Subject: Inspection vehicle for harbour and dam work

We inspect quay walls, ship bottoms and dam intakes, and want to replace divers on most of these jobs. Please design a tethered underwater inspection vehicle with an open frame. We plan to take 100 a year.

It works down to 200 m in salt and fresh water. The pilot must be able to drive it ahead and astern, turn it, move it up and down, and slide it sideways along a wall without turning. It should hold its place head-on in a current of 1.5 knots. The camera must look from straight down to straight up, and the vehicle needs at least 35 W of its own light. If the power fails, it must rise by itself.

Two people carry it by hand, so it may weigh 45 kg at most. Our van rack takes 750 mm length, 450 mm width and 480 mm height, with the camera at any angle and the tether unplugged. A crane hook must be able to lift it with 1,300 N.

Console, reel and tether exist. The console supplies 400 V DC and at most 1,460 W. The tether is 250 m long and 6 mm thick, with two power cores (19.5 ohm for the loop), an earth core and two screened twisted pairs. It may pull on the vehicle with 2,000 N from astern, level or up to 30 degrees upward.

Some jobs need a gauge of 1.5 kg (weight in water) under the bow. Its skid has four M5 screws at 40 mm lengthwise by 60 mm across.

The vehicle should cost us no more than 9,000 dollars to build, without console, reel and tether. Tooling must stay under 5,000 dollars in all. Our own technicians service it with hand tools, so the electronics must come out without taking the frame apart.

## Design

**What the tether leaves me**

The power comes first, because it limits everything else. At 1,460 W and 400 V the tether carries 3.65 A and loses 3.65² × 19.5 = 260 W. So 1,200 W arrive, at about 329 V. A bought full-brick converter takes 200 to 425 V and gives 48 V at 25 A. I hold the sum at 23 A.

A current of 1.5 knots is 0.77 m/s. On a front of 0.38 × 0.42 m with a drag coefficient of 1, that gives 0.5 × 1,025 × 0.77² × 0.16 = 49 N. Two thrusters of about 60 N each leave a reserve for the tether's own drag only while the vehicle lies level. An open propeller of 91 mm needs at least 127 W for 60 N, so a 250 W motor (0.7 N m at 3,400 rpm) is a sensible size.

Six thrusters would give finer control, but at 5.9 A each they ask for 35 A. Three cannot make four independent motions. I take four: two for driving and turning, one lateral and one vertical. All four at full load ask for 23.6 A, so the control board eases them slightly.

**Foam above, steel below**

The vehicle must right itself without using power. A foam float lies on a deck, and the pressure hull, drive thrusters and ballast lie below it. About 8.9 kg of rigid syntactic foam at 0.36 g/cm³ fills 25 litres and lifts some 16 kg. A hollow moulded shell would have to resist 2 MPa over its flat sides, and a mould of that size would take most or all of the tooling money, so the float is milled from a block and painted.

For the frame I compare welded stainless tube with plastic plates. The steel would spread its weight over the whole height, where it rights the vehicle less than the same steel under the base, and it needs welding and pickling. Four HDPE plates, 15 mm thick, just float by themselves and are routed without moulds. Two side plates hold deck and base with 21 M5 screws each.

Deck and side plates can differ in temperature, and HDPE grows about 0.09 mm per kelvin over the 450 mm between the deck's dowels. In each row, therefore, one dowel has a round hole and the other an 8 mm slot, which gives ±1 mm. Four turnbuckle stays brace the deck against the base.

An 8 mm stainless keel plate under the base is the fixed ballast. Four bars of 38 × 90 mm trim it. Each weighs about 0.7 kg in water, so taking off two makes up for all but 0.1 kg of the 1.5 kg gauge, and the other two move to studs under the deck aft.

**The dry room**

The boards are up to 78 mm wide, which leads to a hull bore of 100 mm. Clear acrylic is tempting, but roughly 120 W of converter and driver losses must get out. Six aluminium shoes touch the wall over about 4,900 mm². Through 7 mm of acrylic that would take several hundred kelvin; through aluminium it takes about one. So the hull is a 6061 tube, 114 mm outside. At the seal seats, where the wall is 6 mm, 2 MPa gives 2 × 57 / 6 = 19 MPa.

The tray is screwed to the stern cap. A wedge, drawn up by a long key through the bow end, presses the shoes onto the bore. Each cap has two O-rings, and a zinc anode against corrosion beside all the stainless.

**Getting a shaft through 20 bar**

A magnetic coupling has no rubbing seal, but for the motor's 1.5 N m peak it needs a far thicker housing, right ahead of the propeller, than the 24 mm neck that two small seals allow. I use two sprung PTFE lip seals with oil between them. On an 8 mm shaft at 3,400 rpm they run at 1.4 m/s, against a rating of 30 bar at 2 m/s. The track is hard-chromed and superfinished.

Sea pressure pushes the shaft inward with 2 × 50 = 100 N. With thrust, the aft bearing (6900) carries up to 160 N, well inside its static rating of about 1,270 N. The fore one slides, so heat cannot clamp the pair.

The stator is bonded into an aluminium tube, which the sea cools. All four thrusters share the same pieces except for left- and right-hand propellers. That makes 400 sets a year: enough for good turning set-ups, too few for moulds. Propellers are sintered from PA12, ducts are turned from acetal, and housings are turned and anodised.

The drive thrusters sit on the base beside the hull. The lateral one hangs under the deck, and the vertical one stands in a well through the float, near mid-length.

**A camera that looks both ways**

A camera turning inside a dome needs a large optical part and still has the frame in view. I tilt the whole housing, behind a flat 10 mm window, in a slot in the nose. It turns from 105 degrees down to 95 up.

About 0.8 kg at 59 mm over the axis needs 0.8 × 9.81 × 0.059 = 0.46 N m in air. The gear motor gives 1 N m, and 1.3 at peak. A clutch is set to slip at 1.2 N m, to spare the gears in a knock; so close under the peak, its scatter when wet must be tested. An acetal steady turns on the motor's can and carries the camera's other side. A magnet in it resets the zero at level.

**Cables, assembly and service**

Every outside unit comes with a 6 mm cable that ends in a screwed plug. The ten bulkheads are of six keyed kinds, so a plug cannot go into a wrong type. Connectors, penetrators, motors, drivers, converter, camera board, bearings, seals and band clamps are bought.

The hull is wired, closed and leak-tested by itself, then strapped to the base with the drive thrusters. The upper works are built on the deck. The port plate joins the base first, and the deck hangs on its dowels. Then come plugs, fairings and starboard plate, and last the stays are tightened. For service, the cable tie round the stern fairing is cut, fairings, plugs and bow cap come off, the wedge is slackened from the bow, and the tray slides out astern along an open groove. The frame stays together.

Two plain pegs at the stern corners take a lashing line.

**Check against the brief**

- Depth 200 m: to be tested under pressure. By calculation the hull sees 19 MPa and the camera window about 15 MPa; shaft seals are rated for 30 bar and connectors for 60. The vent plug and the thrusters' oil plugs shut against the same 20 bar, so they too are bought with a rating of 30. The float's foam still needs a named one.
- Size: met, for a rack of 750 × 450 × 480 mm. Width is 404 mm over the side bolts and height 435 mm over the handle. Length is 628 mm with the camera level and about 679 mm at its farthest forward swing.
- Mass: met at an estimated 40 kg of the 45 allowed.
- Rising without power: estimated 0.4 kg light in fresh water; to be trimmed in a tank. Salt water adds about 1 kg of lift; the discs to offset it are not in the model yet. The tether's weight in water must be asked of the buyer. Missed when the tether is tied to a clump weight for work in a current (below): the vehicle then stops at most 10 m above the weight, and the crew must haul the weight up by its line to bring it to the surface.
- Directions: met, but the lateral thruster lies 85 mm ahead of mid-length, so in a slide the drive pair must cancel about 60 × 0.085 = 5 N m of turning.
- Camera range: met, with 105 degrees down and 95 up. Looking up, the float stands some 115 mm over the camera's front, at both sides and behind it, and narrows the picture.
- Current of 1.5 knots: missed, by estimate even without tether across it. Level, the vehicle alone needs 49 N of about 120 N, and every 10 m of tether lying across the current adds about 22 N. But thrust lifts the bow, by some 48 degrees at full power, so only about 120 × cos 48° = 80 N point ahead. The body, 0.6 m long, then shows a front 0.42 × cos 48° + 0.6 × sin 48° = 0.73 m high, and its drag grows to 49 × 0.73 / 0.42 = 85 N. At half thrust, 56 N meet some 72 N. Before release for work in a current, the drive thrusters must be moved up toward the centre of drag, and the tether must be tied to a clump weight on a line of its own, still to be sized, with 10 m left free. Near level, that asks for 49 + 22 = 71 N, is to be tested, and lets the vehicle reach only 10 m from the weight. Weight and line have to be sized for the drag of the tether above them, about 200 × 2.2 = 440 N at full depth, and for the line's own. The model still lacks the clump weight, its line and the tie to the tether.
- Light: 40 W ahead, met. The lamps do not follow the camera, so views straight up or down are poorly lit until a lamp is added that tilts with it.
- Lift of 1,300 N: the 14 mm handle sees 1,300 × 134 / 4 / 269 = 162 MPa, under the 205 MPa at which 316 yields. The plastic deck is to be proof-lifted.
- Tether pull: with 1,000 N of it upward, the first M6 screw takes 1,000 × 72 / 52 = 1,385 N, or 69 MPa, beside its share of about 580 N in the rearward pull. The plastic base's hold is to be proof-pulled.
- Gauge: it fits the four M5 threads; level trim to be tested.
- Power: to be tested. The limit of 23 A at 48 V is 1,104 W, which fits the 1,200 W that arrive only if the converter reaches 92 per cent.
- Tether cores and service: met. The eight pins of the tether's connector take two power cores, earth, two pairs and their screen.
- Cost: not costed. Routed plates, a milled float, common thruster parts and no moulds serve it. Quotes must still show the build within 9,000 dollars and the tooling under 5,000.

Some weak spots stay open. The drive thrusters lie about 190 mm below the estimated centre of drag, so full thrust makes 120 × 0.19 = 23 N m against at most 31 N m of righting moment. The bow then rises by some 48 degrees, and by 22 at half thrust. I therefore promise no top speed before they are raised. The lip seals will wear and need a service interval from tests. The keel plate clears flat ground by only 0.5 mm, so it will scrape on rough quays unless the side plates get feet, which have yet to be drawn.

design.py (build123d, millimetres) builds the pieces and their assembly, and ends with product, the parts list, where each made piece names the folder of its shop programs. Its other words: bodies: what moves as one, the first standing still; joins: how the copies of a body hold; joints: a tree, each at 0 in the pose drawn; cables: drawn only; order: each copy with the way it comes from, and how far; show: about six seconds of the product at work; yearly: how many are made in a year; spec: the ratings, loads, sizes and flows of such a product; drives: what moves each axis; tools: tool points with their payload; balances: it walks, flies, swims or balances. Part 1 of 4:

FILE: design.py
"""A tethered inspection ROV for 200 m. +x is the bow, +y is port."""
import math
from functools import cache
from itertools import pairwise

from build123d import *


# ---------------------------------------------------------------- sizes
PITCH = {2: 0.4, 2.5: 0.45, 3: 0.5, 4: 0.7, 5: 0.8, 6: 1, 8: 1.25, 10: 1.5, 12: 1.5}  # ISO 261; M12 is the fine thread of the penetrators
CLEAR = {2: 2.4, 2.5: 2.9, 3: 3.4, 4: 4.5, 5: 5.5, 6: 6.6, 8: 9, 10: 11}  # ISO 273 medium
SINK = 2.24  # head of an ISO 10642 screw, in diameters
SQUEEZE, GROOVE_W = 0.2, 1.2  # O-ring grooves, in cords
ANODISE, SPIGOT_PLAY = 0.04, 0.08  # the hard coat, half of which grows outward, and the play that it leaves a spigot in its bore
GROWTH = ANODISE / 2
SLIP, PRESS = SPIGOT_PLAY + 4 * GROWTH, 0.008  # play of a spigot as turned, and interference of a bearing in its masked K7 seat
BOND, K5 = 0.04, 0.006  # play of a bonded seat, and what a journal has over its bearing's bore
EDGE, LEAD_IN = 0.4, 0.8  # chamfers
RELIEF_UNDER, RELIEF_OVER = 2.4, 0.6  # thread reliefs, on the diameter
MOUTH_OVER, MOUTH_CONE = 1, 1.5  # a mouth with screw holes is wider than its seal bore, so that the O-ring passes them untouched

PLATE, WIDTH, PLATE_ROUND = 15, 380, 3
HALF = WIDTH / 2 - PLATE
BASE_Z, DECK_Z = 16, 218  # the two rows of screws
BASE_UNDER, BASE_TOP = BASE_Z - PLATE / 2, BASE_Z + PLATE / 2
DECK_UNDER, DECK_TOP = DECK_Z - PLATE / 2, DECK_Z + PLATE / 2
DECK_ROW = [50 * i for i in range(-5, 6)]
BASE_ROW = [-239 + 52 * i for i in range(10)]
FRAME_SCREW_L, FRAME_THREAD = 35, 22
DOWEL_D, DOWEL_L, DOWEL_OUT, DECK_DOWELS, BASE_DOWELS = 6, 20, 8, (-225, 225), (-213, 203)  # locate the side plates
DOWEL_SLOT, DOWEL_DEEP = (8, 6.1), DOWEL_OUT + 1  # in a side plate each row's aft dowel has a round hole, and its bow dowel a slot along the row
SIDE_AFT, SIDE_BOW, SIDE_CORNER, SIDE_AFT_R = -276, 267, 38, 65
SIDE_PROW = [(SIDE_BOW, 218, 90), (228, 278, 250), (174, 333, 50)]  # x, z, radius
ARCH_X, ARCH_TOP, ARCH_R, ARCH_RAIL = -20, 357, 700, 22
GRIP_X, GRIP_TOP, GRIP_R, GRIP_RAIL = -13, 418, 330, 16
GRIP_FOOT, GRIP_HEAD, GRIP_CORNER = 99, 62, 12  # half lengths at the sill less 15, and at the top
GRIP_HOLE, GRIP_SILL, GRIP_HOLE_R = 128, 354, 21
SIDE_BOLT = (-9, 343)
SILL, LINTEL, WEB_CORNER = 232, 350, 3.5  # the upper lights; their corners take the cutter's radius
UPPER_LIGHTS = [
    [(-229, SILL), (-229, 301), (-250, 287, 24), (-250, 246, 24)],
    [(-213, SILL), (-189, SILL), (-151, LINTEL), (-213, LINTEL)],
    [(-160, 275), (-138, 275), (-149, 305)],
    [(-175, SILL), (-122, SILL), (-133, 260), (-165, 260)],
    [(-104, SILL), (-86, SILL), (-83, 245), (-38, 245), (-38, LINTEL), (-149, LINTEL)],
    [(-24, SILL), (35, SILL), (2, 325, 14), (-24, 325, 14)],
    [(44, 246), (82, LINTEL), (9, LINTEL)],
    [(53, SILL), (143, SILL), (102, LINTEL), (98, LINTEL)],
    [(152, 246), (174, 305), (152, 316, 50), (128, 320)],
    [(163, SILL), (222, SILL, 13), (185, 290)],
]
BAY_AFT, BAY_BOW, BAY_SILL, BAY_TOP, BAY_CORNER = -249, 242, 32, 203, 22
BRACE_FOOT, BRACE_HEAD, BRACE_W = 56, -23, 23
BASE_AFT, BASE_BOW, BASE_CORNER = -270, 265, 12
SPINE, STRINGER, BASE_LIGHT_R = 50, 147, 5  # half widths between which the base is open
BASE_LIGHTS = [(-238, -202, -166, -238), (-184, -42, -86, -148), (20, 106, 48, 40), (130, 230, 236, 200)]  # two x at the spine, two at the stringer
BASE_GABLE = [(118, 60), (181, STRINGER), (65, STRINGER)]
KEEL_W, KEEL_DEEP, KEEL_BOW = 14, 2, 255  # groove in which the hull lies; it is open aft, where the stern cap is drawn out
BAND_SLOT_Y, BAND_SLOT_W, BAND_SLOT_L = 28, 10, 20
KEY_SLOT, TIE_NOTCH = (34, 11), (36, 6)  # let the key reach the screws under the hull, and the ties pass under it
DUCT_LIGHT = (84, 60)  # opening in the deck over the lateral duct
TONGUE_W, TONGUE_Y, KEYHOLE_W, KEYHOLE_X = 26, 33, 30, 88  # seats of the vertical saddles, way for the thruster's penetrator
PAYLOAD_X, PAYLOAD_HOLES, BLIND_THREAD = 225, (40, 60), 10  # M5 holes under the bow, for the skid of a tool

FLOAT_AFT, CROWN_X, CROWN_Z, CROWN_R = -272, 5, 395, 680
CAMBER, CAMBER_Y = 10, HALF + 10  # the crown falls by so much, so far from the middle
NOSE_X, NOSE_R, NOSE_BULGE = -20, 350, 260  # the bow is turned about an upright at NOSE_X
NOSE_HEAD = (268, 372)  # radius and height at which its curve ends
CREASE_R, SHOULDER_R, SLOT_EDGE_R, STERN_R, RIM_R = 24, 21, 14, 8, 3
SLOT_AFT, SLOT_W = 146, 112
WELL_X, WELL_D, WELL_MOUTH, GUARD_Z = 4, 110, 115, 382
NOTCH_W, NOTCH_L = 21, 156
SCOOP_R, SCOOP_L, SCOOP_Y, SCOOP_Z = 38, 60, 186, 393  # room for the fingers behind each grip
POCKETS, POCKET_D = [(171, -129, 354), (171, 129, 354), (-238, 0, 334)], 34  # x, y and floor
TIE_L, TIE_HOLE_D, TIE_WASHER_D, TIE_WASHER_T = (160, 140), 10, 30, 1.5  # bow and stern
INSERT_D, INSERT_L, SIDE_BOLT_L = 16, 30, 40
HANDLE_D, HANDLE_Y, HANDLE_Z, HANDLE_R, HANDLE_THREAD = 14, 67, 428, 22, 18
GUARD_WIRE, GUARD_RINGS, GUARD_PITCH, GUARD_RIM = 1.6, 7, 7, (106, 114, 1.5)
CLIP_D, CLIP_BORE, CLIP_T, CLIP_TONGUE, CLIP_GRUB = 20.4, 14.3, 6, (13.5, 10), 6

# Stays between base and deck: turnbuckles, with a left-hand fork at the top
STAY_X, STAY_LOW_Y, STAY_HIGH_Y, STAY_D, STAY_THREAD = 185, 143, 87, 12, 18
FOOT_L, FOOT_W, FOOT_T, FOOT_CORNER, FOOT_HOLES, FOOT_PAD_R = 36, 24, 3, 4, (26, 14), 23
LUG_T, LUG_W, LUG_H, LUG_R, LUG_PIN, PIN_HOLE_D = 3.5, 14, 18, 6, 11, 5.1
FORK_D, FORK_GAP, FORK_THROAT, FORK_NECK, FORK_STUD, FORK_SHOWN = 12, 4, 10, 13, 24, 9
STAY_RISE = DECK_UNDER - BASE_TOP - 2 * LUG_PIN
STAY_PINS = math.hypot(STAY_RISE, STAY_LOW_Y - STAY_HIGH_Y)
STAY_L = round(STAY_PINS - 2 * (FORK_NECK + FORK_SHOWN))
POST_AT, POST_D, POST_H, POST_FOOT, POST_SCREW = (-246, 155), 14, 32, (28, 16, 11), 13
EYE_AT, EYE_TURN, EYE_D, EYE_HOLE, EYE_MOUTH = (-280, 47), -6, 32, 10, 13  # takes the pull of the tether
EYE_T, EYE_TAIL_D, EYE_SCREWS = 8, 17, (20, 36, 72)
P_CLIP, PLUG_CLIP, P_CLIP_HOLE = (6, 10, 1.2, 11, 16), (16, 12, 1.5, 17, 23), 4.4  # cable, width, band; from the cable to the screw and to the end
HIGH_CLIP, CAMERA_CLIP = (-185, 66), (-44, -122)  # under the deck
CABLE_D, STRAP, STRAP_HEAD, STRAP_TAIL = 6, (3.6, 1.2), (5, 6, 4.5), 16  # the yellow cables, and the ties that hold them
LAMP_TIE_UP, STAY_TIE_UP = 58, 48  # along the stay from its lower pin
BUNDLES = [((164, -120, 30), 24), ((72, -152, 30), 0)]  # on the base, and the degrees by which the cables turn inboard there
HULL_TIES, HULL_STRAP = (-107, -209), (4.8, 1.3)  # hold the camera's spare cable to the hull, ahead of the duct and behind it
COIL_RUNS = (54, -16, 22)  # degrees over the level at which its three runs lie on the hull's starboard flank
PLUG_AT, PLUG_D, PLUG_L, PLUG_BOOT, PLUG_SLEEVE, PLUG_HELD = (-226, 30), 16, 44, (9, 14), (18, 8, 14), 18  # the tether's connector under the deck
COMPASS_AT, COMPASS, COMPASS_EAR, COMPASS_HOLES = (-250, -45), (34, 22, 14), 3, 44  # under the deck, 200 from the nearest motor or driver

# Ballast: the vehicle floats level and 0.4 kg light in fresh water. For a payload under the bow, two trim weights come off and the other two go onto the studs aft
WEIGHT_D, WEIGHT_L, WEIGHT_AT, WEIGHT_GAP, WEIGHT_SCREWS, WEIGHT_THREAD = 38, 90, (-13, 68), 2, (9, 24), 14  # a pair end to end on each side
STUD_AT, STUD_L, STUD_OUT = (-254, 110), 25, 11
BALLAST_T, BALLAST_INSET, BALLAST_BOW, BALLAST_R = 8, 4, 70, 3  # the keel plate under the base
BALLAST_SCREWS = [(-254, 120), (-110, 161), (-70, 30), (40, 30), (40, 161)]

# Thruster: z runs from the tube's aft end toward the nose, x toward the penetrator
THRUSTER_D, TUBE_L, RING_T = 56, 106, 10
MOUTH_D, MOUTH_L, SPIGOT_L, CORD = 41, 9, 8, 2
STATOR_D, STATOR_BORE, STATOR_AT, STACK, WINDING, ROTOR_D = 40, 25.5, 14, 50, 4, 24.7
BEARING_BORE, BEARING_D, BEARING_W, SHOULDER_D, AFT_BEARING, FORE_BEARING = 10, 22, 6, 19, -3, 72  # bearing 6900
SLIDE = 0.01  # play of the fore bearing in its masked H7 seat; the aft bearing locates the shaft
BEARING_SEAT_R, FORE_SEAT_R = (BEARING_D - PRESS) / 2, (BEARING_D + SLIDE) / 2
FORE_SEAT_END = FORE_BEARING + BEARING_W + 0.3  # end float, so that tube, ring and shaft never clamp the bearings
WEB_END, WIRE_ROOM_D, WIRE_HOLE_D, WIRE_HOLE_X = 81, 38, 5, -15
PORT_Z, PORT_FLAT, PORT_FLAT_D = 90, 26, 20
THRUSTER_BOLT_R, THRUSTER_BOLTS, THRUSTER_THREAD, BOLT_BORE = 24, 6, 8, 6
TAIL_SPIGOT_D, TAIL_FLANGE, TAIL_CONE, TAIL_NECK = 34, -13.5, (21, -19), (12, -47)
TAIL_SHOULDER, TAIL_END, HUB_SEAT_D = -60, -66, 21
SEAL_D, SEAL_W, SEAL_SEAT, SEAL_WASHER_T, TAIL_ROOM_END, SHAFT_WAY_D = 16, 5, -59, 1.6, -22, 9
INNER_SEAL_D, INNER_SEAL_SEAT, OIL_ROOM_D, OIL_PLUG_AT, OIL_PLUG_L, OIL_SPOT_D = 14, -25, 14.5, (12.5, -40), 5, 6.5  # oil between the two seals
GRUB_POCKET, SPIDER_GRUB_L = (3.1, 1), 5  # the spider's grubs stand in these
NOSE_L, NOSE_KNEE, NOSE_TIP_R, NOSE_SEAT, NOSE_ROOM = 31, (23, 15), 4, 5.5, (30, 16)
SHAFT_D, ROTOR_SEAT_D, STUB_D, STUB_AT, SHAFT_END, STUB_THREAD = 8, 12, 6, -75, -100, 12
PIN_LAND_D, SHAFT_CONE = 7, 2.5  # the lips pass the pin hole, and the aft bearing their track, untouched
CHROME, CHROME_STOCK = 0.04, 0.01  # on the seals' track: what stays, and what the finishing takes off
JOURNAL_D, TRACK_D = BEARING_BORE + K5, SHAFT_D - 2 * CHROME
DRIVE_PIN_D, DRIVE_PIN_L, DRIVE_PIN_Z = 3, 16, -71  # lies captive in the hub's slot
SPIDER_T, SPIDER_HUB_D, SPIDER_ARM, SPIDER_PAD, SPIDER_SPLAY = 5, 30, 4, (16, 7), 5.5
DUCT_D, DUCT_INLET, DUCT_OUTLET, DUCT_SEAT_D, DUCT_THROAT_D, DUCT_TAIL_D = 104, -59, -99, 97, 94, 101
DUCT_KNEE, DUCT_FLARE = -72, -88
PROP_D, PROP_HUB_D, PROP_FACE, PROP_BACK, PROP_Z, PROP_PITCH, BLADES = 91, 22, -68, -91, -79, 80, 4
BLADE_ROWS = [(8, 17, 4), (20, 26, 3.2), (33, 36, 2.4), (46, 44, 1.8)]  # radius, chord, thickness
DRIVE_AT, LATERAL_AT, VERTICAL_Z = (-57, 114, 78), (85, 21, 167), 279
PORT_ROLL, STAY_TILT, UPPER_TILT = 40, 10, 40  # degrees: the port penetrator leans inboard; the duct stays are off the upright
SADDLE_L, SADDLE_W, SADDLE_Z, BAND_STEP = 64, 20, 29, 40
BAND_W, BAND_T, BAND_HEEL, BAND_WAY, BAND_SLITS = 12, 0.6, 33, (18, 6), (1.4, 7, 3.6)  # slits: width, length, pitch
WORMS = {"drive": 180, "lateral": 231, "vertical": 90, "stern": 125, "bow": 210, "camera": -75}  # degrees from the heel, where a straight driver reaches each band's screw
ANGLE_L, ANGLE_LEG, ANGLE_T, ANGLE_CORNER, ANGLE_HOLE, ANGLE_FOOT_X, ANGLE_BOLT_X = 62, 16, 1.5, 4, 10.5, 24, 16
LATERAL_SADDLE_L, LATERAL_SCREW_Z = 88, 36
VERTICAL_HEEL, UPPER_SADDLE_W, VERTICAL_SCREW, VERTICAL_BANDS = 52, 24, (45, 6), (12, 41)

# Pressure hull: z runs outward from each end of the tube
HULL_D, HULL_BORE, HULL_SEAL_D, HULL_SEAL_L, HULL_L, HULL_X = 114, 100, 102, 28, 380, -11
HULL_Z = BASE_TOP + math.sqrt(HULL_D**2 - KEEL_W**2) / 2
HULL_BANDS = (HULL_X - 119, HULL_X + 119)
CAP_SPIGOT, CAP_FLANGE, CAP_FACE, CAP_ROOM_D, CAP_FLOOR = 26, 3, 15, 88, -12
CAP_RIM, CAP_DISH_D = 21, 94  # carries the fairing's screws beyond the stays, where a straight driver reaches them
HULL_RINGS, HULL_SCREW_Z, HULL_SCREW_R = (-13, -21), -5.5, HULL_D / 2 - 0.3
HULL_MOUTH_D, HULL_MOUTH_L = HULL_SEAL_D + MOUTH_OVER, 9
HULL_CONE, PRY_NOTCH, PRY_ANGLE = 4, (12, 2), 45  # lead-in for the shoes; notches for levering a cap out
HULL_PORT_R, HULL_PORT_D = 32, 10.2
ANODE_D, ANODE_T, ANODE_THREAD = 30, 16, 12
LEAK_PROBE, LEAK_R = (12, 4, 3), 47
CAP_THREADS = (8.5, 9)  # depths for the screws of the tube, and of tray and earth
EARTH_AT, TRAY_EARTH, EARTH_WASHER = (0, 35), (56, -37), (4.3, 8, 0.5)
PALM_D, PALM_T, BARREL_D, BARREL_BORE, BARREL_L, BARREL_END = 8, 1.6, 4.2, 2.6, 7, 14  # the earth lug
FAIRING_L, FAIRING_NOSE, FAIRING_TIP_R, FAIRING_SCREW_Z = 101, 78, 47, 17
FAIRING_WALL, FAIRING_PLAY, FAIRING_FLOOR = 3, 0.3, 95
FAIRING_SLOT = (61, 46, 32)  # middle, length, width
TRAY_L, TRAY_W, TRAY_T, TRAY_Z, TAB_W, TAB_H, TAB_SCREW = 338, 84, 5, -15, 30, 29, (8, 9)
TRAY_AFT = HULL_X - HULL_L / 2 - CAP_FLOOR
TRAY_UNDER, TRAY_TOP = HULL_Z + TRAY_Z, HULL_Z + TRAY_Z + TRAY_T
SHOE_X, SHOE_Y, SHOE_L, SHOE_H, SHOE_LEAD, SHOE_SCREW, SHOE_THREAD = (-130, -68, 110), 33.5, 60, 15, (2, 6), (22, 37), 6
YOKE_X, YOKE_T, YOKE_LEG, YOKE_H, YOKE_UNDER, YOKE_NECK, YOKE_TOP = SHOE_X[1] - SHOE_SCREW[0], 24, 10, 25, 5, 24, 44
WEDGE_W, WEDGE_BACK, WEDGE_SCREW_UP, WEDGE_HOLE_D, WEDGE_WASHER = 20, 16, 37, 7, (4.3, 12, 1.6)
WEDGE_PLAY, YOKE_HEAD_W = 0.3, 28  # the wedge runs between two cheeks
BRICK, BRICK_HOLES, BRICK_X = (117, 61, 13), (106.7, 50.8), -106  # full-brick outline
DRIVER, DRIVER_EAR, DRIVER_HOLES, DRIVER_X, DRIVER_Y = (60, 30, 18), 3.5, 68, (110, -104), 17  # the bow pair lies at the tray's end, where a hand reaches its sockets
DRIVER_SOCKET = (5, 22, 9, 12)  # depth, width, height, and its middle over the foot
BOARD_T, STANDOFF_H, BOARD_HOLE_D, BOARD_CORNER = 1.6, 8, 3.2, 3
SPACER = {2: (4, 4, 5), 3: (5.5, 4.5, 6)}  # across flats, stud, thread
INLET_BOARD, INLET_HOLES, INLET_X, INLET_POST = (48, 78), (30, 70), -129, 20  # over the converter
POWER_BOARD, POWER_HOLES, POWER_X = (70, 70), (62, 62), -8
CONTROL_BOARD, CONTROL_HOLES, CONTROL_X = (116, 70), (108, 62), 88
INLET_PLUGS, INLET_PITCH = {"tether": (-11.5, 2.5), "converter": (-18, -16)}, {"tether": (7.49, 0), "converter": (0, 7.62)}
POWER_PLUGS = {"in": (-23, 0), "starboard": (14, -20), "port": (14, 20), "lateral": (-10, -20), "vertical": (-10, 20), "control": (28, 0), "sense": (-20, -30)}
CONTROL_PLUGS = {"supply": (-51, 0), "tether": (-51, 17), "camera": (-51, -16), "lateral": (-36, -28), "vertical": (-36, 28), "starboard": (-18, -28), "port": (-18, 28),
                 "sense": (-4, -28), "leak": (9, -28), "heading": (22, -28), "depth": (22, 28), "starboard lamp": (38, -28), "port lamp": (38, 28), "tilt": (50, 16)}
BRICK_PINS, BRICK_PIN_H = (BRICK_HOLES[0], 10), 5
SMALL_GLAND, LARGE_GLAND = (10, 8, 14, 8, 12, 18), (12, 7, 21, 19, 14, 54)  # thread, its length, across flats, top of the hexagon, stem, height
LAMP_GLAND, GLAND_BORE, PORT_SPOT_D = (12, 8, 18, 30, 16, 48), 7, 16.5
HULL_GLAND = (SMALL_GLAND[0], 35, *SMALL_GLAND[2:])  # passes the cap and takes a nut inside
SOCKET_HEX, SOCKET_NOSE, SOCKET_BORE, SOCKET_KEY = 5, (12, 1, 14), (8, 8), (1.5, 0.8)  # of a bulkhead; the nose's thread, pitch and height
LEAD_SLEEVE, LEAD_BOOT, LEAD_PLAY = (16, 6, 19), (24, 32), 0.1  # of the plug on it: the sleeve's diameter and two heights, and those of the boot

# Camera: z runs forward from the tilt axis' station, x points down
TILT_AT, TILT_RANGE, CAMERA_RISE = (258, 3, 188), (-105, 95), 59
CAMERA_D, CAMERA_BACK, CAMERA_FRONT, BEZEL_T, APERTURE = 75, -22, 56, 8, 50
WINDOW_D, WINDOW_T, WINDOW_PLAY, WINDOW_LEDGE, CAMERA_BORE = 58, 10, 0.2, 6, 64
BEZEL_BOLT_R, BEZEL_BOLTS, BEZEL_SEAT, SMALL_BOLT_BORE = 34, 8, 5, 5
CAMERA_SPIGOT, CAMERA_FLANGE, CAMERA_BOSS, CAMERA_SCREW_Z, CAMERA_RING_Z = 14, 3, (40, 18), 4.5, 10.8
CAMERA_PORT_Z, CAMERA_PORT_FLAT, CAMERA_WAY = -12.5, 18, (20, -18)
CAMERA_MOUTH_D, CAMERA_MOUTH_L = CAMERA_BORE + MOUTH_OVER, 7.5
CAMERA_THREADS = (6.5, 5)  # depths for the screws of the body and the studs of the spacers
MODULE_W, MODULE_HOLES, MODULE_HOLE_D, MODULE_POST, LENS = 38, 34, 2.2, 25, (16, 22)  # the standard 38 x 38 camera board, for M2
ARM_Y, ARM_T, ARM_HUB_D, ARM_PAD, CAMERA_BANDS = 36, 12, 28, (-20, 34, 24), (-11, 25)
ARM_TAIL, ARM_CLIP_X, ARM_THREAD = 20, 5, 9  # the tail's clip holds the cable under the tilt axis, so that it passes under the deck at every tilt
ARM_NECK_R, STEADY_D, STEADY_PLAY = 3.5, 50, 0.3
MAGNET, MAGNET_POCKET, HALL_SWITCH = (6, 3), (5.9, 4, 0.6), (4, 1.5, 3)  # the index of the tilt; the magnet is pressed into a reamed pocket, open to the sea

# Tilt drive: z runs to starboard from the gear motor's face
CAN_D, CAN_BORE, CAN_BACK, CAN_FRONT, CAN_WEB = 38, 25, -82, 26, 3
CAN_BOLT_R, CAN_THREAD, CAN_SPIGOT, HEAD_T, CAN_CAP_T, CAN_SEAT = 15.5, 7, 12, 8, 18, 5
CAN_PORT_Z, CAN_PORT_FLAT, CAN_WAY = -9, 16, (16, -15)
TILT_BORE, TILT_BEARING_D, TILT_BEARING_W, TILT_BEARING_AT, TILT_SEAL_D = 8, 16, 5, 15.5, 18  # bearing 688
TILT_SHAFT_D, TILT_SHAFT_AT, TILT_SLOT_L, TILT_PIN, TILT_STUB = 10, 5, 8, (3, 12), 12.5
TILT_JOURNAL_D, TILT_LAND_D, TILT_NOSE_D = TILT_BORE + K5, TILT_SHAFT_D - 0.02, TILT_BORE - 0.02
TILT_WASHER, SLEEVE_D, SLEEVE_AT = (10.5, 18, 1.6), 12, 6
SPRING_PIN_WALL, SPRING_PIN_SLOT = 0.6, 0.36  # ISO 8752
GEAR_MOTOR, GEAR_BOSS, GEAR_BOLT_R, GEAR_SHAFT = (22, 26, 32, 7), (12, 2), 8.5, (6, 4, 12.5)
HANGER_Y, HANGER_T, HANGER_W, HANGER_SCREW, HANGER_GAP, HANGER_STRAP = 68, 18, 60, 24, 1, 24.5

# Slip clutch: 290 N on two linings at a radius of 11, set by the nut to slip at 1.2 N m, under the gearbox's peak
CLUTCH_FLANGE, CLUTCH_BORE, CLUTCH_RECESS, LINING_T, CLUTCH_PLATE_T, CLUTCH_FLATS, CLUTCH_TRAVEL = 3, 14, (10.5, 2), 1.5, 2, 6.5, 0.3
DISC_SPRING, DISC_FREE, DISC_FITTED, DISC_SPRINGS = (6.2, 12.5, 0.5), 0.85, 0.6, 4  # DIN 2093 B

# Lamp: z runs forward from the bezel's face
LAMP_AT, LAMP_D, LAMP_BACK, LAMP_FRONT = (290, 133, 163), 50, -92, -4
LAMP_BEZEL_D, LAMP_BEZEL_L, LAMP_APERTURE = 56, 28, 36
LAMP_GROOVE, BEZEL_GROOVES, BODY_GROOVE = (1, 0.5), [-6 - 3 * i for i in range(5)], LAMP_BACK + 4  # width and depth; the bezel is gripped by them
LAMP_THREAD, LAMP_THREAD_L, LAMP_RELIEF, LAMP_CAP_THREAD, FINE = 48, 14, 4, 40, 1.5
LAMP_GLASS_D, LAMP_GLASS_T, LED_ROOM_D, LED_Z, LAMP_WALL_Z = 39, 8, 32, -19, -27
LAMP_CAP_D, LAMP_CAP_T, LAMP_MOUTH_D, LAMP_MOUTH_L, LAMP_CAP_SPIGOT = LAMP_D, 12, 42, 7, 18  # the cap passes the collar
LAMP_CAP_STEP, LAMP_CAP_ROOM_D = LAMP_MOUTH_L - 0.5, 30
LED_D, LED_T, LED_FACE_D, LED_SCREW, LED_WIRE = 30, 1.6, 19, 12, (12.5, 4)
LAMP_DRIVER = (28, 16, 20)
CLAMP_X, CLAMP_T, CLAMP_WALL, CLAMP_NECK, CLAMP_SCREW = 231, 12, 3.5, 28, 9
SLIT, EAR_L, EAR_T, COLLAR_R, COLLAR_THREAD = 4.5, 12, 7.5, 3.5, 11.5


# ---------------------------------------------------------------- shared features
X, Y, Z = Vector(1, 0, 0), Vector(0, 1, 0), Vector(0, 0, 1)
ON_FLOOR, HANGING = (Align.CENTER, Align.CENTER, Align.MIN), (Align.CENTER, Align.CENTER, Align.MAX)
OVER = Rot(180, 0, 0)
SIDES = (-1, 1)  # starboard, port


def axes(origin, z, x=None):
    return Location(Plane(origin, x_dir=x, z_dir=z))


def bolt_circle(radius, count, z, start=0, way=1):
    """Places round the axis whose own z points out of the face."""
    return [Rot(0, 0, start + 360 * i / count) * axes((radius, 0, z), Z * way, X) for i in range(count)]


def around(radius, z, angles):
    """Places on a cylinder whose own z points outward."""
    return [Rot(0, 0, a) * axes((radius, 0, z), X, Z) for a in angles]


def grid(length, width, z=0):
    return [Pos(i * length / 2, j * width / 2, z) for i in SIDES for j in SIDES]


def outline(corners):
    """A polygon; a third number rounds that corner, or chamfers it if negative."""
    with BuildSketch() as sketch:
        Polygon(*[c[:2] for c in corners], align=None)
        for x, y, size in (c for c in corners if len(c) > 2):
            corner = sketch.vertices().sort_by_distance((x, y, 0))[0]
            fillet(corner, size) if size > 0 else chamfer(corner, -size)
    return sketch.sketch


def half_section(corners):
    """The outline of a turned piece, as (radius, z)."""
    return (Plane.XZ * outline(corners)).faces()


def sharp(sketch):
    """The corners of a sketch that are not yet blended."""
    ways = lambda v: [e % (0 if (e @ 0 - v.center()).length < 1e-4 else 1) for e in sketch.edges() if min((e @ t - v.center()).length for t in (0, 1)) < 1e-4]
    return [v for v in sketch.vertices() if ways(v)[0].cross(ways(v)[1]).length > 0.02]


def tapered(r0, r1, length):
    """Two circles, the second so far along x, and what lies between their tangents."""
    sine = (r0 - r1) / length
    with BuildSketch() as shape:
        for x, r in ((0, r0), (length, r1)):
            with Locations((x, 0)):
                Circle(r)
        Polygon(*[(x + r * sine, s * r * math.sqrt(1 - sine**2)) for x, r, s in ((0, r0, -1), (length, r1, -1), (length, r1, 1), (0, r0, 1))], align=None)
    return shape.sketch


def groove(bore, z):
    """O-ring groove in the spigot for that bore, with room for the coat of both, for a rising outline."""
    land, root, half = (bore - SLIP) / 2, bore / 2 - CORD * (1 - SQUEEZE) - 2 * GROWTH, CORD * GROOVE_W / 2 + GROWTH
    return [(land, z - half), (root, z - half), (root, z + half), (land, z + half)]


def window_seat(d, depth, z):
    """Seat of a window in the face at z, with the recess for the O-ring round its edge, for a falling outline."""
    recess, floor, seat = d / 2 + CORD * (1 - SQUEEZE), z - CORD * GROOVE_W, (d + WINDOW_PLAY) / 2
    return [(recess, z, -EDGE), (recess, floor), (seat, floor), (seat, z - depth)]


def drilled(d, depth):
    """Depth of the core hole under a blind thread."""
    return depth + 2 * PITCH[d]


class Tapped(BasePartObject):
    """Blind thread down from z = 0, with its core hole and the drill's point."""

    def __init__(self, d, depth):
        core, floor = round(d - PITCH[d], 2) / 2, -drilled(d, depth)
        steps = [(0, 0.5), (0, floor - 0.6 * core), (core, floor), (core, -depth), (d / 2, -depth), (d / 2, 0.5)]
        super().__init__(Solid.revolve(half_section(steps)[0], 360, Axis.Z), mode=Mode.SUBTRACT)


class Bore(BasePartObject):
    """Round hole from z = 0 down to depth, and up by above."""

    def __init__(self, d, depth, above=0.5):
        super().__init__(Solid.make_cylinder(d / 2, depth + above, Plane.XY.offset(-depth)), mode=Mode.SUBTRACT)


class Drilled(BasePartObject):
    """Blind hole down from z = 0, with the drill's point."""

    def __init__(self, d, depth):
        steps = [(0, 0.5), (0, -depth - 0.3 * d), (d / 2, -depth), (d / 2, 0.5)]
        super().__init__(Solid.revolve(half_section(steps)[0], 360, Axis.Z), mode=Mode.SUBTRACT)


class Countersunk(BasePartObject):
    """Clearance hole for an ISO 10642 screw whose head ends at z = 0."""

    def __init__(self, d, depth):
        hole, head = CLEAR[d] / 2, SINK * d / 2
        steps = [(0, 0.4), (0, -depth), (hole, -depth), (hole, hole - head), (head + 0.4, 0.4)]
        super().__init__(Solid.revolve(half_section(steps)[0], 360, Axis.Z), mode=Mode.SUBTRACT)


# ---------------------------------------------------------------- hole patterns, in the coordinates of their piece
SIDE_SCREWS = [Pos(x, DECK_Z, PLATE) for x in DECK_ROW] + [Pos(x, BASE_Z, PLATE) for x in BASE_ROW]
BASE_EDGE = [axes((x, s * HALF, PLATE / 2), Y * s) for s in SIDES for x in BASE_ROW]
DECK_EDGE = [axes((x, s * HALF, PLATE / 2), Y * s) for s in SIDES for x in DECK_ROW]
BASE_PINS, DECK_PINS = [[axes((x, s * HALF, PLATE / 2), Y * s) for s in SIDES for x in row] for row in (BASE_DOWELS, DECK_DOWELS)]
SIDE_PINS, SIDE_SLOTS = [[(base, BASE_Z), (deck, DECK_Z)] for base, deck in zip(BASE_DOWELS, DECK_DOWELS)]  # aft, bow
FOOT_SCREWS = grid(*FOOT_HOLES, FOOT_T)
LOW_FEET = [Pos(i * STAY_X, s * STAY_LOW_Y) for i in SIDES for s in SIDES]
HIGH_FEET = [Pos(i * STAY_X, s * STAY_HIGH_Y) for i in SIDES for s in SIDES]
SADDLE_X = DRIVE_AT[0] + SADDLE_Z
ANGLES = [Pos(SADDLE_X, s * DRIVE_AT[1] + t * SADDLE_W / 2) * Rot(0, 0, 90 - 90 * t) for s in SIDES for t in SIDES]
ANGLE_SCREWS = [Pos(i * ANGLE_FOOT_X, ANGLE_HOLE, ANGLE_T) for i in SIDES]
ANGLE_BOLTS = [axes((i * ANGLE_BOLT_X, ANGLE_T, ANGLE_HOLE), Y) for i in SIDES]
POSTS = [Pos(POST_AT[0], s * POST_AT[1]) for s in SIDES]
plan = lambda places: [(p.position.X, p.position.Y) for p in places]
DECK_CLIPS = [axes((HIGH_CLIP[0], s * HIGH_CLIP[1], DECK_UNDER), -Z, Y * -s) for s in SIDES] + [axes((*CAMERA_CLIP, DECK_UNDER), -Z, X)]
CLIP_SCREW, PLUG_SCREW = [Pos(reach, 0, 2 * t + 0.2) for _, _, t, reach, _ in (P_CLIP, PLUG_CLIP)]
PLUG_HOLDER = axes((PLUG_AT[0] + PLUG_HELD, PLUG_AT[1], DECK_UNDER), -Z, -Y)
COMPASS_SEAT = axes((*COMPASS_AT, DECK_UNDER), -Z, Y)
COMPASS_SCREWS = [COMPASS_SEAT * Pos(i * COMPASS_HOLES / 2, 0, COMPASS_EAR) for i in SIDES]
both_sides = lambda *spots: [(x, s * y) for s in SIDES for x, y in spots]
BASE_M4 = plan([f * s for f in LOW_FEET for s in FOOT_SCREWS] + [a * s for a in ANGLES for s in ANGLE_SCREWS] + [p * Pos(POST_SCREW, 0) for p in POSTS])
EYE = Pos(*EYE_AT, BASE_TOP) * Rot(0, 0, EYE_TURN)
EYE_HOLES = [Pos(x, 0, EYE_T) for x in EYE_SCREWS]
EYE_SPOTS = plan([EYE * hole for hole in EYE_HOLES])
BALLAST_SUNK = {5: both_sides(*BALLAST_SCREWS), 6: both_sides(*[(WEIGHT_AT[0] + i * x, WEIGHT_AT[1]) for i in SIDES for x in WEIGHT_SCREWS])}  # from below
BASE_M5 = BALLAST_SUNK[5] + plan([Pos(PAYLOAD_X, 0) * p for p in grid(*PAYLOAD_HOLES)])  # blind, from below
BASE_BORED = BALLAST_SUNK[6] + EYE_SPOTS
DECK_TAPPED = {4: plan([f * s for f in HIGH_FEET for s in FOOT_SCREWS] + [c * CLIP_SCREW for c in DECK_CLIPS] + [PLUG_HOLDER * PLUG_SCREW] + COMPASS_SCREWS), 6: both_sides(STUD_AT)}
HANDLE_LEGS = [(WELL_X, s * HANDLE_Y) for s in SIDES]
VERTICAL_SCREWS = both_sides(*[(WELL_X + i * VERTICAL_SCREW[1], VERTICAL_SCREW[0]) for i in SIDES])
LATERAL_SCREWS = [(LATERAL_AT[0], LATERAL_AT[1] - SADDLE_Z + s * LATERAL_SCREW_Z) for s in SIDES]
HANGER_SCREWS = [(TILT_AT[0] + i * HANGER_SCREW, HANGER_Y) for i in SIDES]
CLAMP_SCREWS = [(CLAMP_X, s * LAMP_AT[1] + t * CLAMP_SCREW) for s in SIDES for t in SIDES]
DECK_SUNK = {4: CLAMP_SCREWS, 5: LATERAL_SCREWS + HANGER_SCREWS}  # from above
TIES = [pocket[:2] for pocket in POCKETS]
DECK_BORED = {5: VERTICAL_SCREWS, 8: HANDLE_LEGS + TIES}
FLOAT_INSERTS = [axes((SIDE_BOLT[0], s * HALF, SIDE_BOLT[1] - DECK_TOP), Y * s) for s in SIDES]
thruster_bolts = lambda z, way: bolt_circle(THRUSTER_BOLT_R, THRUSTER_BOLTS, z, 180 / THRUSTER_BOLTS, way)
TUBE_HOLES = thruster_bolts(0, -1) + thruster_bolts(TUBE_L, 1)
SPIDER_GRUBS = (45, 135, 225, 315)
tail_bolts = lambda z, way: [Rot(0, 0, -STAY_TILT - SPIDER_GRUBS[0]) * p for p in thruster_bolts(z, way)]  # the tail cone's x points at a grub
TAIL_SCREWS, NOSE_SCREWS = tail_bolts(TAIL_FLANGE, -1), thruster_bolts(TUBE_L + NOSE_SEAT, 1)
OIL_PORT = axes((OIL_PLUG_AT[0], 0, OIL_PLUG_AT[1]), X, Z)
TUBE_PORT = axes((PORT_FLAT, 0, PORT_Z), X, Z)
SPIDER_Z = TAIL_SHOULDER - SPIDER_T / 2
DUCT_ANGLES = [90 * i + s * SPIDER_SPLAY for i in range(4) for s in SIDES]
QUARTERS = (0, 90, 180, 270)
GRUB_SEAT_R = HUB_SEAT_D / 2 - GRUB_POCKET[1]
HULL_PORTS = bolt_circle(HULL_PORT_R, 6, CAP_FACE)
HULL_SCREWS = around(HULL_SCREW_R, HULL_SCREW_Z, QUARTERS)
FAIRING_ANGLES = (0, 180, 270)  # at both sides and below; the deck stands over the top
FAIRING_SCREWS = around(HULL_SCREW_R, FAIRING_SCREW_Z, FAIRING_ANGLES)
HULL_ENDS = [axes((0, 0, s * HULL_L / 2), Z * s, X * s) for s in (1, -1)]  # bow, stern
TAB_HOLES = [axes((s * TAB_SCREW[0], TAB_SCREW[1], CAP_FLOOR), -Z) for s in SIDES]
EARTH_HOLE = axes((*EARTH_AT, CAP_FLOOR), -Z, -Y)
SHOE_SCREWS = [(x + i * SHOE_SCREW[0], s * SHOE_SCREW[1]) for x in SHOE_X for s in SIDES for i in SIDES]
BRICK_SCREWS = [Pos(BRICK_X, 0) * p for p in grid(*BRICK_HOLES)]
DRIVERS = [Pos(x, s * DRIVER_Y) for x in DRIVER_X for s in SIDES]
DRIVER_SCREWS = [d * Pos(i * DRIVER_HOLES / 2, 0) for d in DRIVERS for i in SIDES]
BOARD_POSTS = [Pos(x, 0) * p for x, holes in ((POWER_X, POWER_HOLES), (CONTROL_X, CONTROL_HOLES)) for p in grid(*holes)]
INLET_POSTS = [Pos(INLET_X, 0) * p for p in grid(*INLET_HOLES)]
TRAY_TAPPED = {d: [(x - TRAY_AFT, y) for x, y in spots] for d, spots in ((3, plan(BRICK_SCREWS + DRIVER_SCREWS + BOARD_POSTS + INLET_POSTS)), (4, [TRAY_EARTH]))}
TRAY_BORED = [(x - TRAY_AFT, y) for x, y in SHOE_SCREWS]
BEZEL_HOLES = bolt_circle(BEZEL_BOLT_R, BEZEL_BOLTS, 0, 180 / BEZEL_BOLTS)
CAMERA_SCREWS = around(CAMERA_D / 2 - 0.3, CAMERA_SCREW_Z, QUARTERS)
CAMERA_PORT = axes((CAMERA_PORT_FLAT, 0, CAMERA_PORT_Z), X, Z)
MODULE_POSTS = grid(MODULE_HOLES, MODULE_HOLES, CAMERA_SPIGOT)
can_bolts = lambda z, way: bolt_circle(CAN_BOLT_R, 4, z, 45, way)
CAN_HOLES = can_bolts(CAN_FRONT, 1) + can_bolts(CAN_BACK, -1)
GEAR_BOLTS = bolt_circle(GEAR_BOLT_R, 4, CAN_WEB, 45)
CAN_PORT = axes((CAN_PORT_FLAT, 0, CAN_PORT_Z), X, Z)
LED_SCREWS = bolt_circle(LED_SCREW, 2, LED_Z)


# ---------------------------------------------------------------- frame
def side_outline():
    with BuildSketch() as side:
        with Locations((ARCH_X, ARCH_TOP - ARCH_R)):
            Circle(ARCH_R)
        (x0, z0, _), (x1, z1, _) = SIDE_PROW[1:]
        beyond = (2 * x1 - x0, 2 * z1 - z0)
        add(outline([(SIDE_AFT, 0, SIDE_CORNER), (SIDE_BOW, 0, SIDE_CORNER), *SIDE_PROW[:2], beyond, (SIDE_AFT, beyond[1])]), mode=Mode.INTERSECT)
        aft, shoulder = sorted(sharp(side), key=lambda v: v.X)
        fillet(aft, SIDE_AFT_R)
        fillet(side.vertices().sort_by_distance(shoulder)[0], SIDE_PROW[2][2])
        with BuildSketch():  # grip
            Polygon((GRIP_X - GRIP_FOOT, GRIP_SILL - PLATE), (GRIP_X + GRIP_FOOT, GRIP_SILL - PLATE), (GRIP_X + GRIP_HEAD, GRIP_TOP + 1), (GRIP_X - GRIP_HEAD, GRIP_TOP + 1), align=None)
            with Locations((GRIP_X, GRIP_TOP - GRIP_R)):
                Circle(GRIP_R, mode=Mode.INTERSECT)
        fillet(sharp(side), GRIP_CORNER)
    return side.sketch


def side_lights():
    with BuildSketch() as lights:
        for corners in UPPER_LIGHTS:
            add(outline(corners))
        with Locations((ARCH_X, ARCH_TOP - ARCH_R)):
            Circle(ARCH_R - ARCH_RAIL, mode=Mode.INTERSECT)
        for x, s in ((BAY_AFT, -1), (BAY_BOW, 1)):
            add(outline([(x, BAY_SILL, BAY_CORNER), (BRACE_FOOT + s * BRACE_W / 2, BAY_SILL), (BRACE_HEAD + s * BRACE_W / 2, BAY_TOP), (x, BAY_TOP, BAY_CORNER)]))
        with BuildSketch() as hand:
            with Locations((GRIP_X, GRIP_SILL)):
                Rectangle(GRIP_HOLE, GRIP_HOLE, align=(Align.CENTER, Align.MIN))
            with Locations((GRIP_X, GRIP_TOP - GRIP_R)):
                Circle(GRIP_R - GRIP_RAIL, mode=Mode.INTERSECT)
            fillet(hand.vertices(), GRIP_HOLE_R)
    return [face.fillet_2d(WEB_CORNER, sharp(face)) if sharp(face) else face for face in lights.faces()]


@cache
def side_profile():
    with BuildSketch() as side:
        add(side_outline())
        add(side_lights(), mode=Mode.SUBTRACT)
    return side.sketch


@cache
def side_blank():
    with BuildPart() as plate:
        extrude(side_profile(), PLATE, dir=Z)
        fillet(plate.edges().filter_by(Plane.XY), PLATE_ROUND)
    return plate.part


def dowel_slots():
    with BuildSketch() as slots:
        with Locations(*SIDE_SLOTS):
            SlotOverall(*DOWEL_SLOT)
    return slots.sketch


def make_starboard_plate():
    with BuildPart() as plate:
        add(side_blank())
        with Locations(*SIDE_SCREWS):
            Countersunk(5, PLATE)
        with Locations((*SIDE_BOLT, PLATE)):
            Bore(CLEAR[10], PLATE)
        with Locations(*[Pos(spot) * OVER for spot in SIDE_PINS]):
            Drilled(DOWEL_D, DOWEL_DEEP)
        extrude(dowel_slots(), DOWEL_DEEP, dir=Z, mode=Mode.SUBTRACT)
    return plate.part


def make_port_plate():
    with BuildPart() as plate:
        add(mirror(make_starboard_plate(), Plane.XY, mode=Mode.PRIVATE))
    return plate.part


def base_outline():
    with BuildSketch() as base:
        with Locations((BASE_AFT, 0)):
            RectangleRounded(BASE_BOW - BASE_AFT, 2 * HALF, BASE_CORNER, align=(Align.MIN, Align.CENTER))
        with BuildSketch(mode=Mode.SUBTRACT) as lights:
            for a, b, c, d in BASE_LIGHTS:
                Polygon((a, SPINE), (b, SPINE), (c, STRINGER), (d, STRINGER), align=None)
            Polygon(*BASE_GABLE, align=None)
            mirror(about=Plane.XZ)
            with Locations(*LOW_FEET):
                Circle(FOOT_PAD_R, mode=Mode.SUBTRACT)
            fillet(lights.vertices(), BASE_LIGHT_R)
        with Locations(*[(x, s * (BAND_SLOT_Y + BAND_SLOT_W / 2)) for x in HULL_BANDS for s in SIDES]):
            RectangleRounded(BAND_SLOT_L + 2, BAND_SLOT_W, BAND_SLOT_W / 2 - 0.5, mode=Mode.SUBTRACT)
        with Locations(*[(HULL_X + i * (HULL_L + HULL_SCREW_Z + FAIRING_SCREW_Z) / 2, 0) for i in SIDES]):
            RectangleRounded(*KEY_SLOT, BASE_LIGHT_R, mode=Mode.SUBTRACT)
    return base.sketch


def keel_groove():
    with BuildSketch() as keel:
        with Locations((KEEL_BOW, 0)):
            SlotOverall(KEEL_BOW - BASE_AFT + KEEL_W / 2 + 1, KEEL_W, align=(Align.MAX, Align.CENTER))
    return keel.sketch

def make_base_plate():
    with BuildPart() as base:
        extrude(base_outline(), PLATE, dir=Z)
        extrude(Pos(0, 0, PLATE) * keel_groove(), KEEL_DEEP, dir=-Z, mode=Mode.SUBTRACT)
        with BuildSketch(Plane.XY.offset(PLATE)):
            with Locations(*[(x, 0) for x in HULL_TIES]):
                SlotOverall(*TIE_NOTCH, rotation=90)
        extrude(amount=-KEEL_DEEP, mode=Mode.SUBTRACT)
        with Locations(*[(x, y, PLATE) for x, y in BASE_M4]):
            Bore(4, PLATE)
        with Locations(*[(x, y, PLATE) for x, y in BASE_BORED]):
            Bore(CLEAR[6], PLATE)
        with Locations(*[Pos(spot) * OVER for spot in BASE_M5]):
            Tapped(5, BLIND_THREAD)
        with Locations(*BASE_EDGE):
            Tapped(5, FRAME_THREAD)
        with Locations(*BASE_PINS):
            Drilled(DOWEL_D, DOWEL_L - DOWEL_OUT)
    return base.part


def ballast_outline():
    with BuildSketch() as keel:
        add(base_outline())
        with Locations(*[(x, 0) for x in HULL_BANDS]):
            Rectangle(BAND_SLOT_L + 2, 2 * SPINE + 2, mode=Mode.SUBTRACT)
        offset(amount=-BALLAST_INSET)
        split(bisect_by=Plane.YZ.offset(BALLAST_BOW), keep=Keep.BOTTOM)
        fillet(sharp(keel), BALLAST_R)
    return keel.sketch


def make_keel_plate():
    """The fixed ballast, as low as it can lie; it also backs the tether's eye and the screws of the trim weights"""
    with BuildPart() as keel:
        extrude(ballast_outline(), BALLAST_T, dir=Z)
        for d, spots in BALLAST_SUNK.items():
            with Locations(*[Pos(spot) * OVER for spot in spots]):
                Countersunk(d, BALLAST_T)
        with Locations(*EYE_SPOTS):
            Bore(6, 0, above=BALLAST_T)
    return keel.part


def camera_slot():
    with BuildSketch() as slot:
        with Locations((SLOT_AFT, 0)):
            SlotOverall(NOSE_R, SLOT_W, align=(Align.MIN, Align.CENTER))
    return slot.sketch


def deck_outline():
    with BuildSketch() as deck:
        with Locations((FLOAT_AFT, 0)):
            RectangleRounded(2 * NOSE_R, 2 * HALF, STERN_R, align=(Align.MIN, Align.CENTER))
        with Locations((NOSE_X, 0)):
            Circle(NOSE_R, mode=Mode.INTERSECT)
        fillet(sharp(deck), SHOULDER_R)
        add(camera_slot(), mode=Mode.SUBTRACT)
        fillet(sharp(deck), SLOT_EDGE_R)
        with BuildSketch(mode=Mode.SUBTRACT) as well:
            with Locations((WELL_X, 0)):
                Circle(WELL_D / 2)
            with Locations((WELL_X - KEYHOLE_X, 0)):
                SlotOverall(KEYHOLE_X, KEYHOLE_W, align=(Align.MIN, Align.CENTER))
            with Locations(*both_sides((WELL_X, TONGUE_Y + WELL_D / 2))):
                Rectangle(TONGUE_W, WELL_D, mode=Mode.SUBTRACT)
            fillet(sharp(well), BASE_LIGHT_R)
        with Locations((LATERAL_AT[0], LATERAL_AT[1] - (DUCT_INLET + DUCT_OUTLET) / 2)):
            RectangleRounded(*DUCT_LIGHT, BASE_CORNER, mode=Mode.SUBTRACT)
    return deck.sketch


def make_deck():
    with BuildPart() as deck:
        extrude(deck_outline(), PLATE, dir=Z)
        for d, spots in DECK_TAPPED.items():
            with Locations(*[(x, y, PLATE) for x, y in spots]):
                Bore(d, PLATE)
        for d, spots in DECK_BORED.items():
            with Locations(*[(x, y, PLATE) for x, y in spots]):
                Bore(CLEAR[d], PLATE)
        for d, spots in DECK_SUNK.items():
            with Locations(*[(x, y, PLATE) for x, y in spots]):
                Countersunk(d, PLATE)
        with Locations(*DECK_EDGE):
            Tapped(5, FRAME_THREAD)
        with Locations(*DECK_PINS):
            Drilled(DOWEL_D, DOWEL_L - DOWEL_OUT)
    return deck.part


# ---------------------------------------------------------------- float; z = 0 is its underside
FLOAT_H = CROWN_Z - DECK_TOP


def well_outline(d):
    with BuildSketch() as well:
        with Locations((WELL_X, 0)):
            Circle(d / 2)
            SlotOverall(NOTCH_L, NOTCH_W, rotation=90)
        fillet(sharp(well), RIM_R + 1)
    return well.sketch


@cache
def float_skin():
    """The block with its crown, bow, camera slot and blends."""
    crown_axis, sky = Axis((CROWN_X, 0, FLOAT_H - CROWN_R), Y), FLOAT_H + 100
    with BuildSketch(Plane.YZ.offset(CROWN_X)) as camber:
        with BuildLine():
            ThreePointArc((-CAMBER_Y, FLOAT_H - CAMBER), (0, FLOAT_H), (CAMBER_Y, FLOAT_H - CAMBER))
            Polyline((CAMBER_Y, FLOAT_H - CAMBER), (CAMBER_Y, sky), (-CAMBER_Y, sky), (-CAMBER_Y, FLOAT_H - CAMBER))
        make_face()
    with BuildPart() as skin:
        with Locations((FLOAT_AFT, 0)):
            Box(2 * NOSE_R - 80, 2 * HALF, FLOAT_H + 5, align=(Align.MIN, Align.CENTER, Align.MIN))
        revolve(camber.sketch.rotate(crown_axis, -30).faces(), crown_axis, 65, mode=Mode.SUBTRACT)
        with BuildSketch(Plane.YZ.offset(NOSE_X)):
            with BuildLine():
                head = (NOSE_HEAD[0], NOSE_HEAD[1] - DECK_TOP)
                RadiusArc((NOSE_R, 0), head, -NOSE_BULGE)
                Polyline(head, (head[0], sky), (2 * NOSE_R, sky), (2 * NOSE_R, 0), (NOSE_R, 0))
            make_face()
        revolve(axis=Axis((NOSE_X, 0, 0), -Z), revolution_arc=180, mode=Mode.SUBTRACT)
        extrude(camera_slot(), sky, dir=Z, mode=Mode.SUBTRACT)
        upper = lambda test: [e for e in skin.edges() if e.center().Z > 1 and test(e.center()) and (e @ 0 - e @ 1).cross(Z).length > 0.1]
        fillet(upper(lambda c: c.X > SLOT_AFT and SLOT_W / 2 + 1 < abs(c.Y) < HALF - 1), CREASE_R)
        fillet(upper(lambda c: abs(c.Y) > HALF - 0.01), SHOULDER_R)
        fillet(upper(lambda c: c.X > SLOT_AFT - 1 and abs(c.Y) < SLOT_W / 2 + 0.01), SLOT_EDGE_R)
        fillet([e for e in skin.edges() if e.center().X < FLOAT_AFT + 0.01 and e.center().Z > 1], STERN_R)
    return skin.part


def make_float():
    with BuildPart() as block:
        add(float_skin())
        with BuildSketch(mode=Mode.PRIVATE) as finger_room:
            SlotCenterToCenter(SCOOP_L, 2 * SCOOP_R)
            split(bisect_by=Plane.XZ)
        scoop = revolve(finger_room.faces(), Axis.X, mode=Mode.PRIVATE)
        with Locations(*[(GRIP_X, s * SCOOP_Y, SCOOP_Z - DECK_TOP) for s in SIDES]):
            add(scoop, mode=Mode.SUBTRACT)
        extrude(Pos(0, 0, GUARD_Z - DECK_TOP) * well_outline(WELL_MOUTH), FLOAT_H, dir=Z, mode=Mode.SUBTRACT)
        fillet([e for e in block.edges(Select.LAST) if min(v.Z for v in e.vertices()) > GUARD_Z - DECK_TOP + 1], RIM_R)
        extrude(well_outline(WELL_D), FLOAT_H, dir=Z, mode=Mode.SUBTRACT)
        for x, y, floor in POCKETS:
            with Locations((x, y, floor - DECK_TOP)):
                Bore(POCKET_D, 0, above=FLOAT_H)
            fillet([e for e in block.edges(Select.LAST) if min(v.Z for v in e.vertices()) > floor - DECK_TOP + 1], RIM_R)
        with Locations(*TIES):
            Bore(TIE_HOLE_D, 0, above=FLOAT_H)
        with Locations(*FLOAT_INSERTS):
            Bore(INSERT_D, INSERT_L)
    return block.part


def make_float_insert():
    r = INSERT_D / 2 - 0.1  # bond line
    with BuildPart() as insert:
        revolve(half_section([(5, -INSERT_L), (r, -INSERT_L, -LEAD_IN), (r, 0, -EDGE), (5, 0)]), Axis.Z)
    return insert.part


def make_lifting_handle():
    top = HANDLE_Z - DECK_TOP
    with BuildPart() as handle:
        with BuildLine(Plane.YZ):
            FilletPolyline((-HANDLE_Y, 0), (-HANDLE_Y, top), (HANDLE_Y, top), (HANDLE_Y, 0), radius=HANDLE_R)
        with BuildSketch():
            with Locations((0, -HANDLE_Y)):
                Circle(HANDLE_D / 2)
        sweep()
        with Locations(*[Pos(0, s * HANDLE_Y) * OVER for s in SIDES]):
            Tapped(8, HANDLE_THREAD)
    return handle.part


CLIP_GRUB_AT = axes((CLIP_TONGUE[0], 0, CLIP_T / 2), X)


def clip_outline():
    reach, width = CLIP_TONGUE
    with BuildSketch() as clip:
        Circle(CLIP_D / 2)
        Rectangle(reach, width, align=(Align.MIN, Align.CENTER))
        fillet(sharp(clip), 1.5)
    return clip.sketch


def make_guard_clip():
    """Sits on a leg of the handle and steadies it in the float's notch; its tongue keeps the guard on its ledge"""
    with BuildPart() as clip:
        extrude(clip_outline(), CLIP_T, dir=Z)
        Bore(CLIP_BORE, 0, above=CLIP_T)
        with Locations(CLIP_GRUB_AT):
            Bore(3, CLIP_TONGUE[0])
    return clip.part


# ---------------------------------------------------------------- stays and small fittings
def make_stay():
    r = STAY_D / 2
    with BuildPart() as stay:
        revolve(half_section([(0, 0), (r, 0, -LEAD_IN), (r, STAY_L, -LEAD_IN), (0, STAY_L)]), Axis.Z)
        with Locations(OVER, Pos(0, 0, STAY_L)):
            Tapped(6, STAY_THREAD)
    return stay.part


LUG_HOLE = axes((LUG_T / 2, 0, LUG_PIN), X)


def make_stay_foot():
    with BuildPart() as foot:
        with BuildSketch():
            RectangleRounded(FOOT_L, FOOT_W, FOOT_CORNER)
        extrude(amount=FOOT_T)
        Box(LUG_T, LUG_W, LUG_H, align=ON_FLOOR)
        fillet(foot.edges().group_by(Axis.Z)[-1].filter_by(Axis.X), LUG_R)
        with Locations(LUG_HOLE):
            Bore(PIN_HOLE_D, LUG_T)
        with Locations(*FOOT_SCREWS):
            Bore(CLEAR[4], FOOT_T)
    return foot.part


def post_foot():
    with BuildSketch() as foot:
        with Locations((-POST_FOOT[1] / 2, 0)):
            RectangleRounded(*POST_FOOT[:2], POST_D / 2 - 1, align=(Align.MIN, Align.CENTER))
    return foot.sketch


def make_corner_post():
    with BuildPart() as post:
        extrude(post_foot(), POST_FOOT[2], dir=Z)
        Cylinder(POST_D / 2, POST_H, align=ON_FLOOR)
        fillet(post.edges().group_by(Axis.Z)[-1], PLATE_ROUND)
        with Locations((POST_SCREW, 0, POST_FOOT[2])):
            Bore(CLEAR[4], POST_FOOT[2])
    return post.part


WEIGHT_OFF = (WEIGHT_L + WEIGHT_GAP) / 2
WEIGHT_HOLES = [axes((WEIGHT_D / 2, 0, z - WEIGHT_OFF), X) for z in WEIGHT_SCREWS] + [Pos(0, 0, WEIGHT_L / 2)]


def make_trim_weight():
    r, end = WEIGHT_D / 2, WEIGHT_L / 2
    with BuildPart() as weight:
        revolve(half_section([(0, -end), (r, -end, 2), (r, end, 2), (0, end)]), Axis.Z)
        with Locations(*WEIGHT_HOLES):  # the one in the end takes a stud, or further discs for salt water
            Tapped(6, WEIGHT_THREAD)
    return weight.part


def eye_outline():
    return tapered(EYE_D / 2, EYE_TAIL_D / 2, EYE_SCREWS[-1])


def make_tether_eye():
    """A strap, screwed through the base into the keel plate, that bears the tether's pull from any side"""
    with BuildPart() as eye:
        extrude(eye_outline(), EYE_T, dir=Z)
        Bore(EYE_HOLE, 0, above=EYE_T)
        chamfer(eye.edges(Select.LAST).filter_by(GeomType.CIRCLE), (EYE_MOUTH - EYE_HOLE) / 2)
        with Locations(*EYE_HOLES):
            Countersunk(6, EYE_T)
    return eye.part


# ---------------------------------------------------------------- thruster
def make_thruster_tube():
    r, mouth, seat, stack_end = THRUSTER_D / 2, MOUTH_D / 2, (STATOR_D + BOND) / 2, STATOR_AT + STACK
    with BuildPart() as tube:
        revolve(half_section([
            (r, 0, -EDGE), (r, TUBE_L, -EDGE), (mouth, TUBE_L, -LEAD_IN), (mouth, TUBE_L - MOUTH_L), (WIRE_ROOM_D / 2, TUBE_L - MOUTH_L), (WIRE_ROOM_D / 2, WEB_END),
            (SHOULDER_D / 2, WEB_END), (SHOULDER_D / 2, FORE_SEAT_END), (FORE_SEAT_R, FORE_SEAT_END), (FORE_SEAT_R, FORE_BEARING, -EDGE),
            (seat - 1.4, FORE_BEARING), (seat - 1.4, stack_end), (seat, stack_end), (seat, MOUTH_L + 1), (mouth, MOUTH_L), (mouth, 0, -LEAD_IN)]), Axis.Z)
        with Locations(TUBE_PORT):
            Bore(PORT_FLAT_D, 0, above=5)
            Bore(LARGE_GLAND[0], PORT_FLAT - WIRE_ROOM_D / 2 + 2)
        with Locations((WIRE_HOLE_X, 0, WEB_END)):
            Bore(WIRE_HOLE_D, WEB_END - FORE_BEARING)
        with Locations(*TUBE_HOLES):
            Tapped(3, THRUSTER_THREAD)
    return tube.part


def make_bearing_ring():
    r, land, seat = THRUSTER_D / 2, (MOUTH_D - SLIP) / 2, AFT_BEARING + BEARING_W
    with BuildPart() as ring:
        revolve(half_section([
            (r, -RING_T, -EDGE), (r, 0, -EDGE), (land, 0), *groove(MOUTH_D, SPIGOT_L / 2), (land, SPIGOT_L, -EDGE), (SHOULDER_D / 2, SPIGOT_L), (SHOULDER_D / 2, seat),
            (BEARING_SEAT_R, seat), (BEARING_SEAT_R, AFT_BEARING, -EDGE), (TAIL_SPIGOT_D / 2, AFT_BEARING), (TAIL_SPIGOT_D / 2, -RING_T, -LEAD_IN)]), Axis.Z)
        with Locations(*thruster_bolts(0, 1)):
            Bore(CLEAR[3], RING_T)
    return ring.part


TAIL_RING_Z = (AFT_BEARING - RING_T) / 2
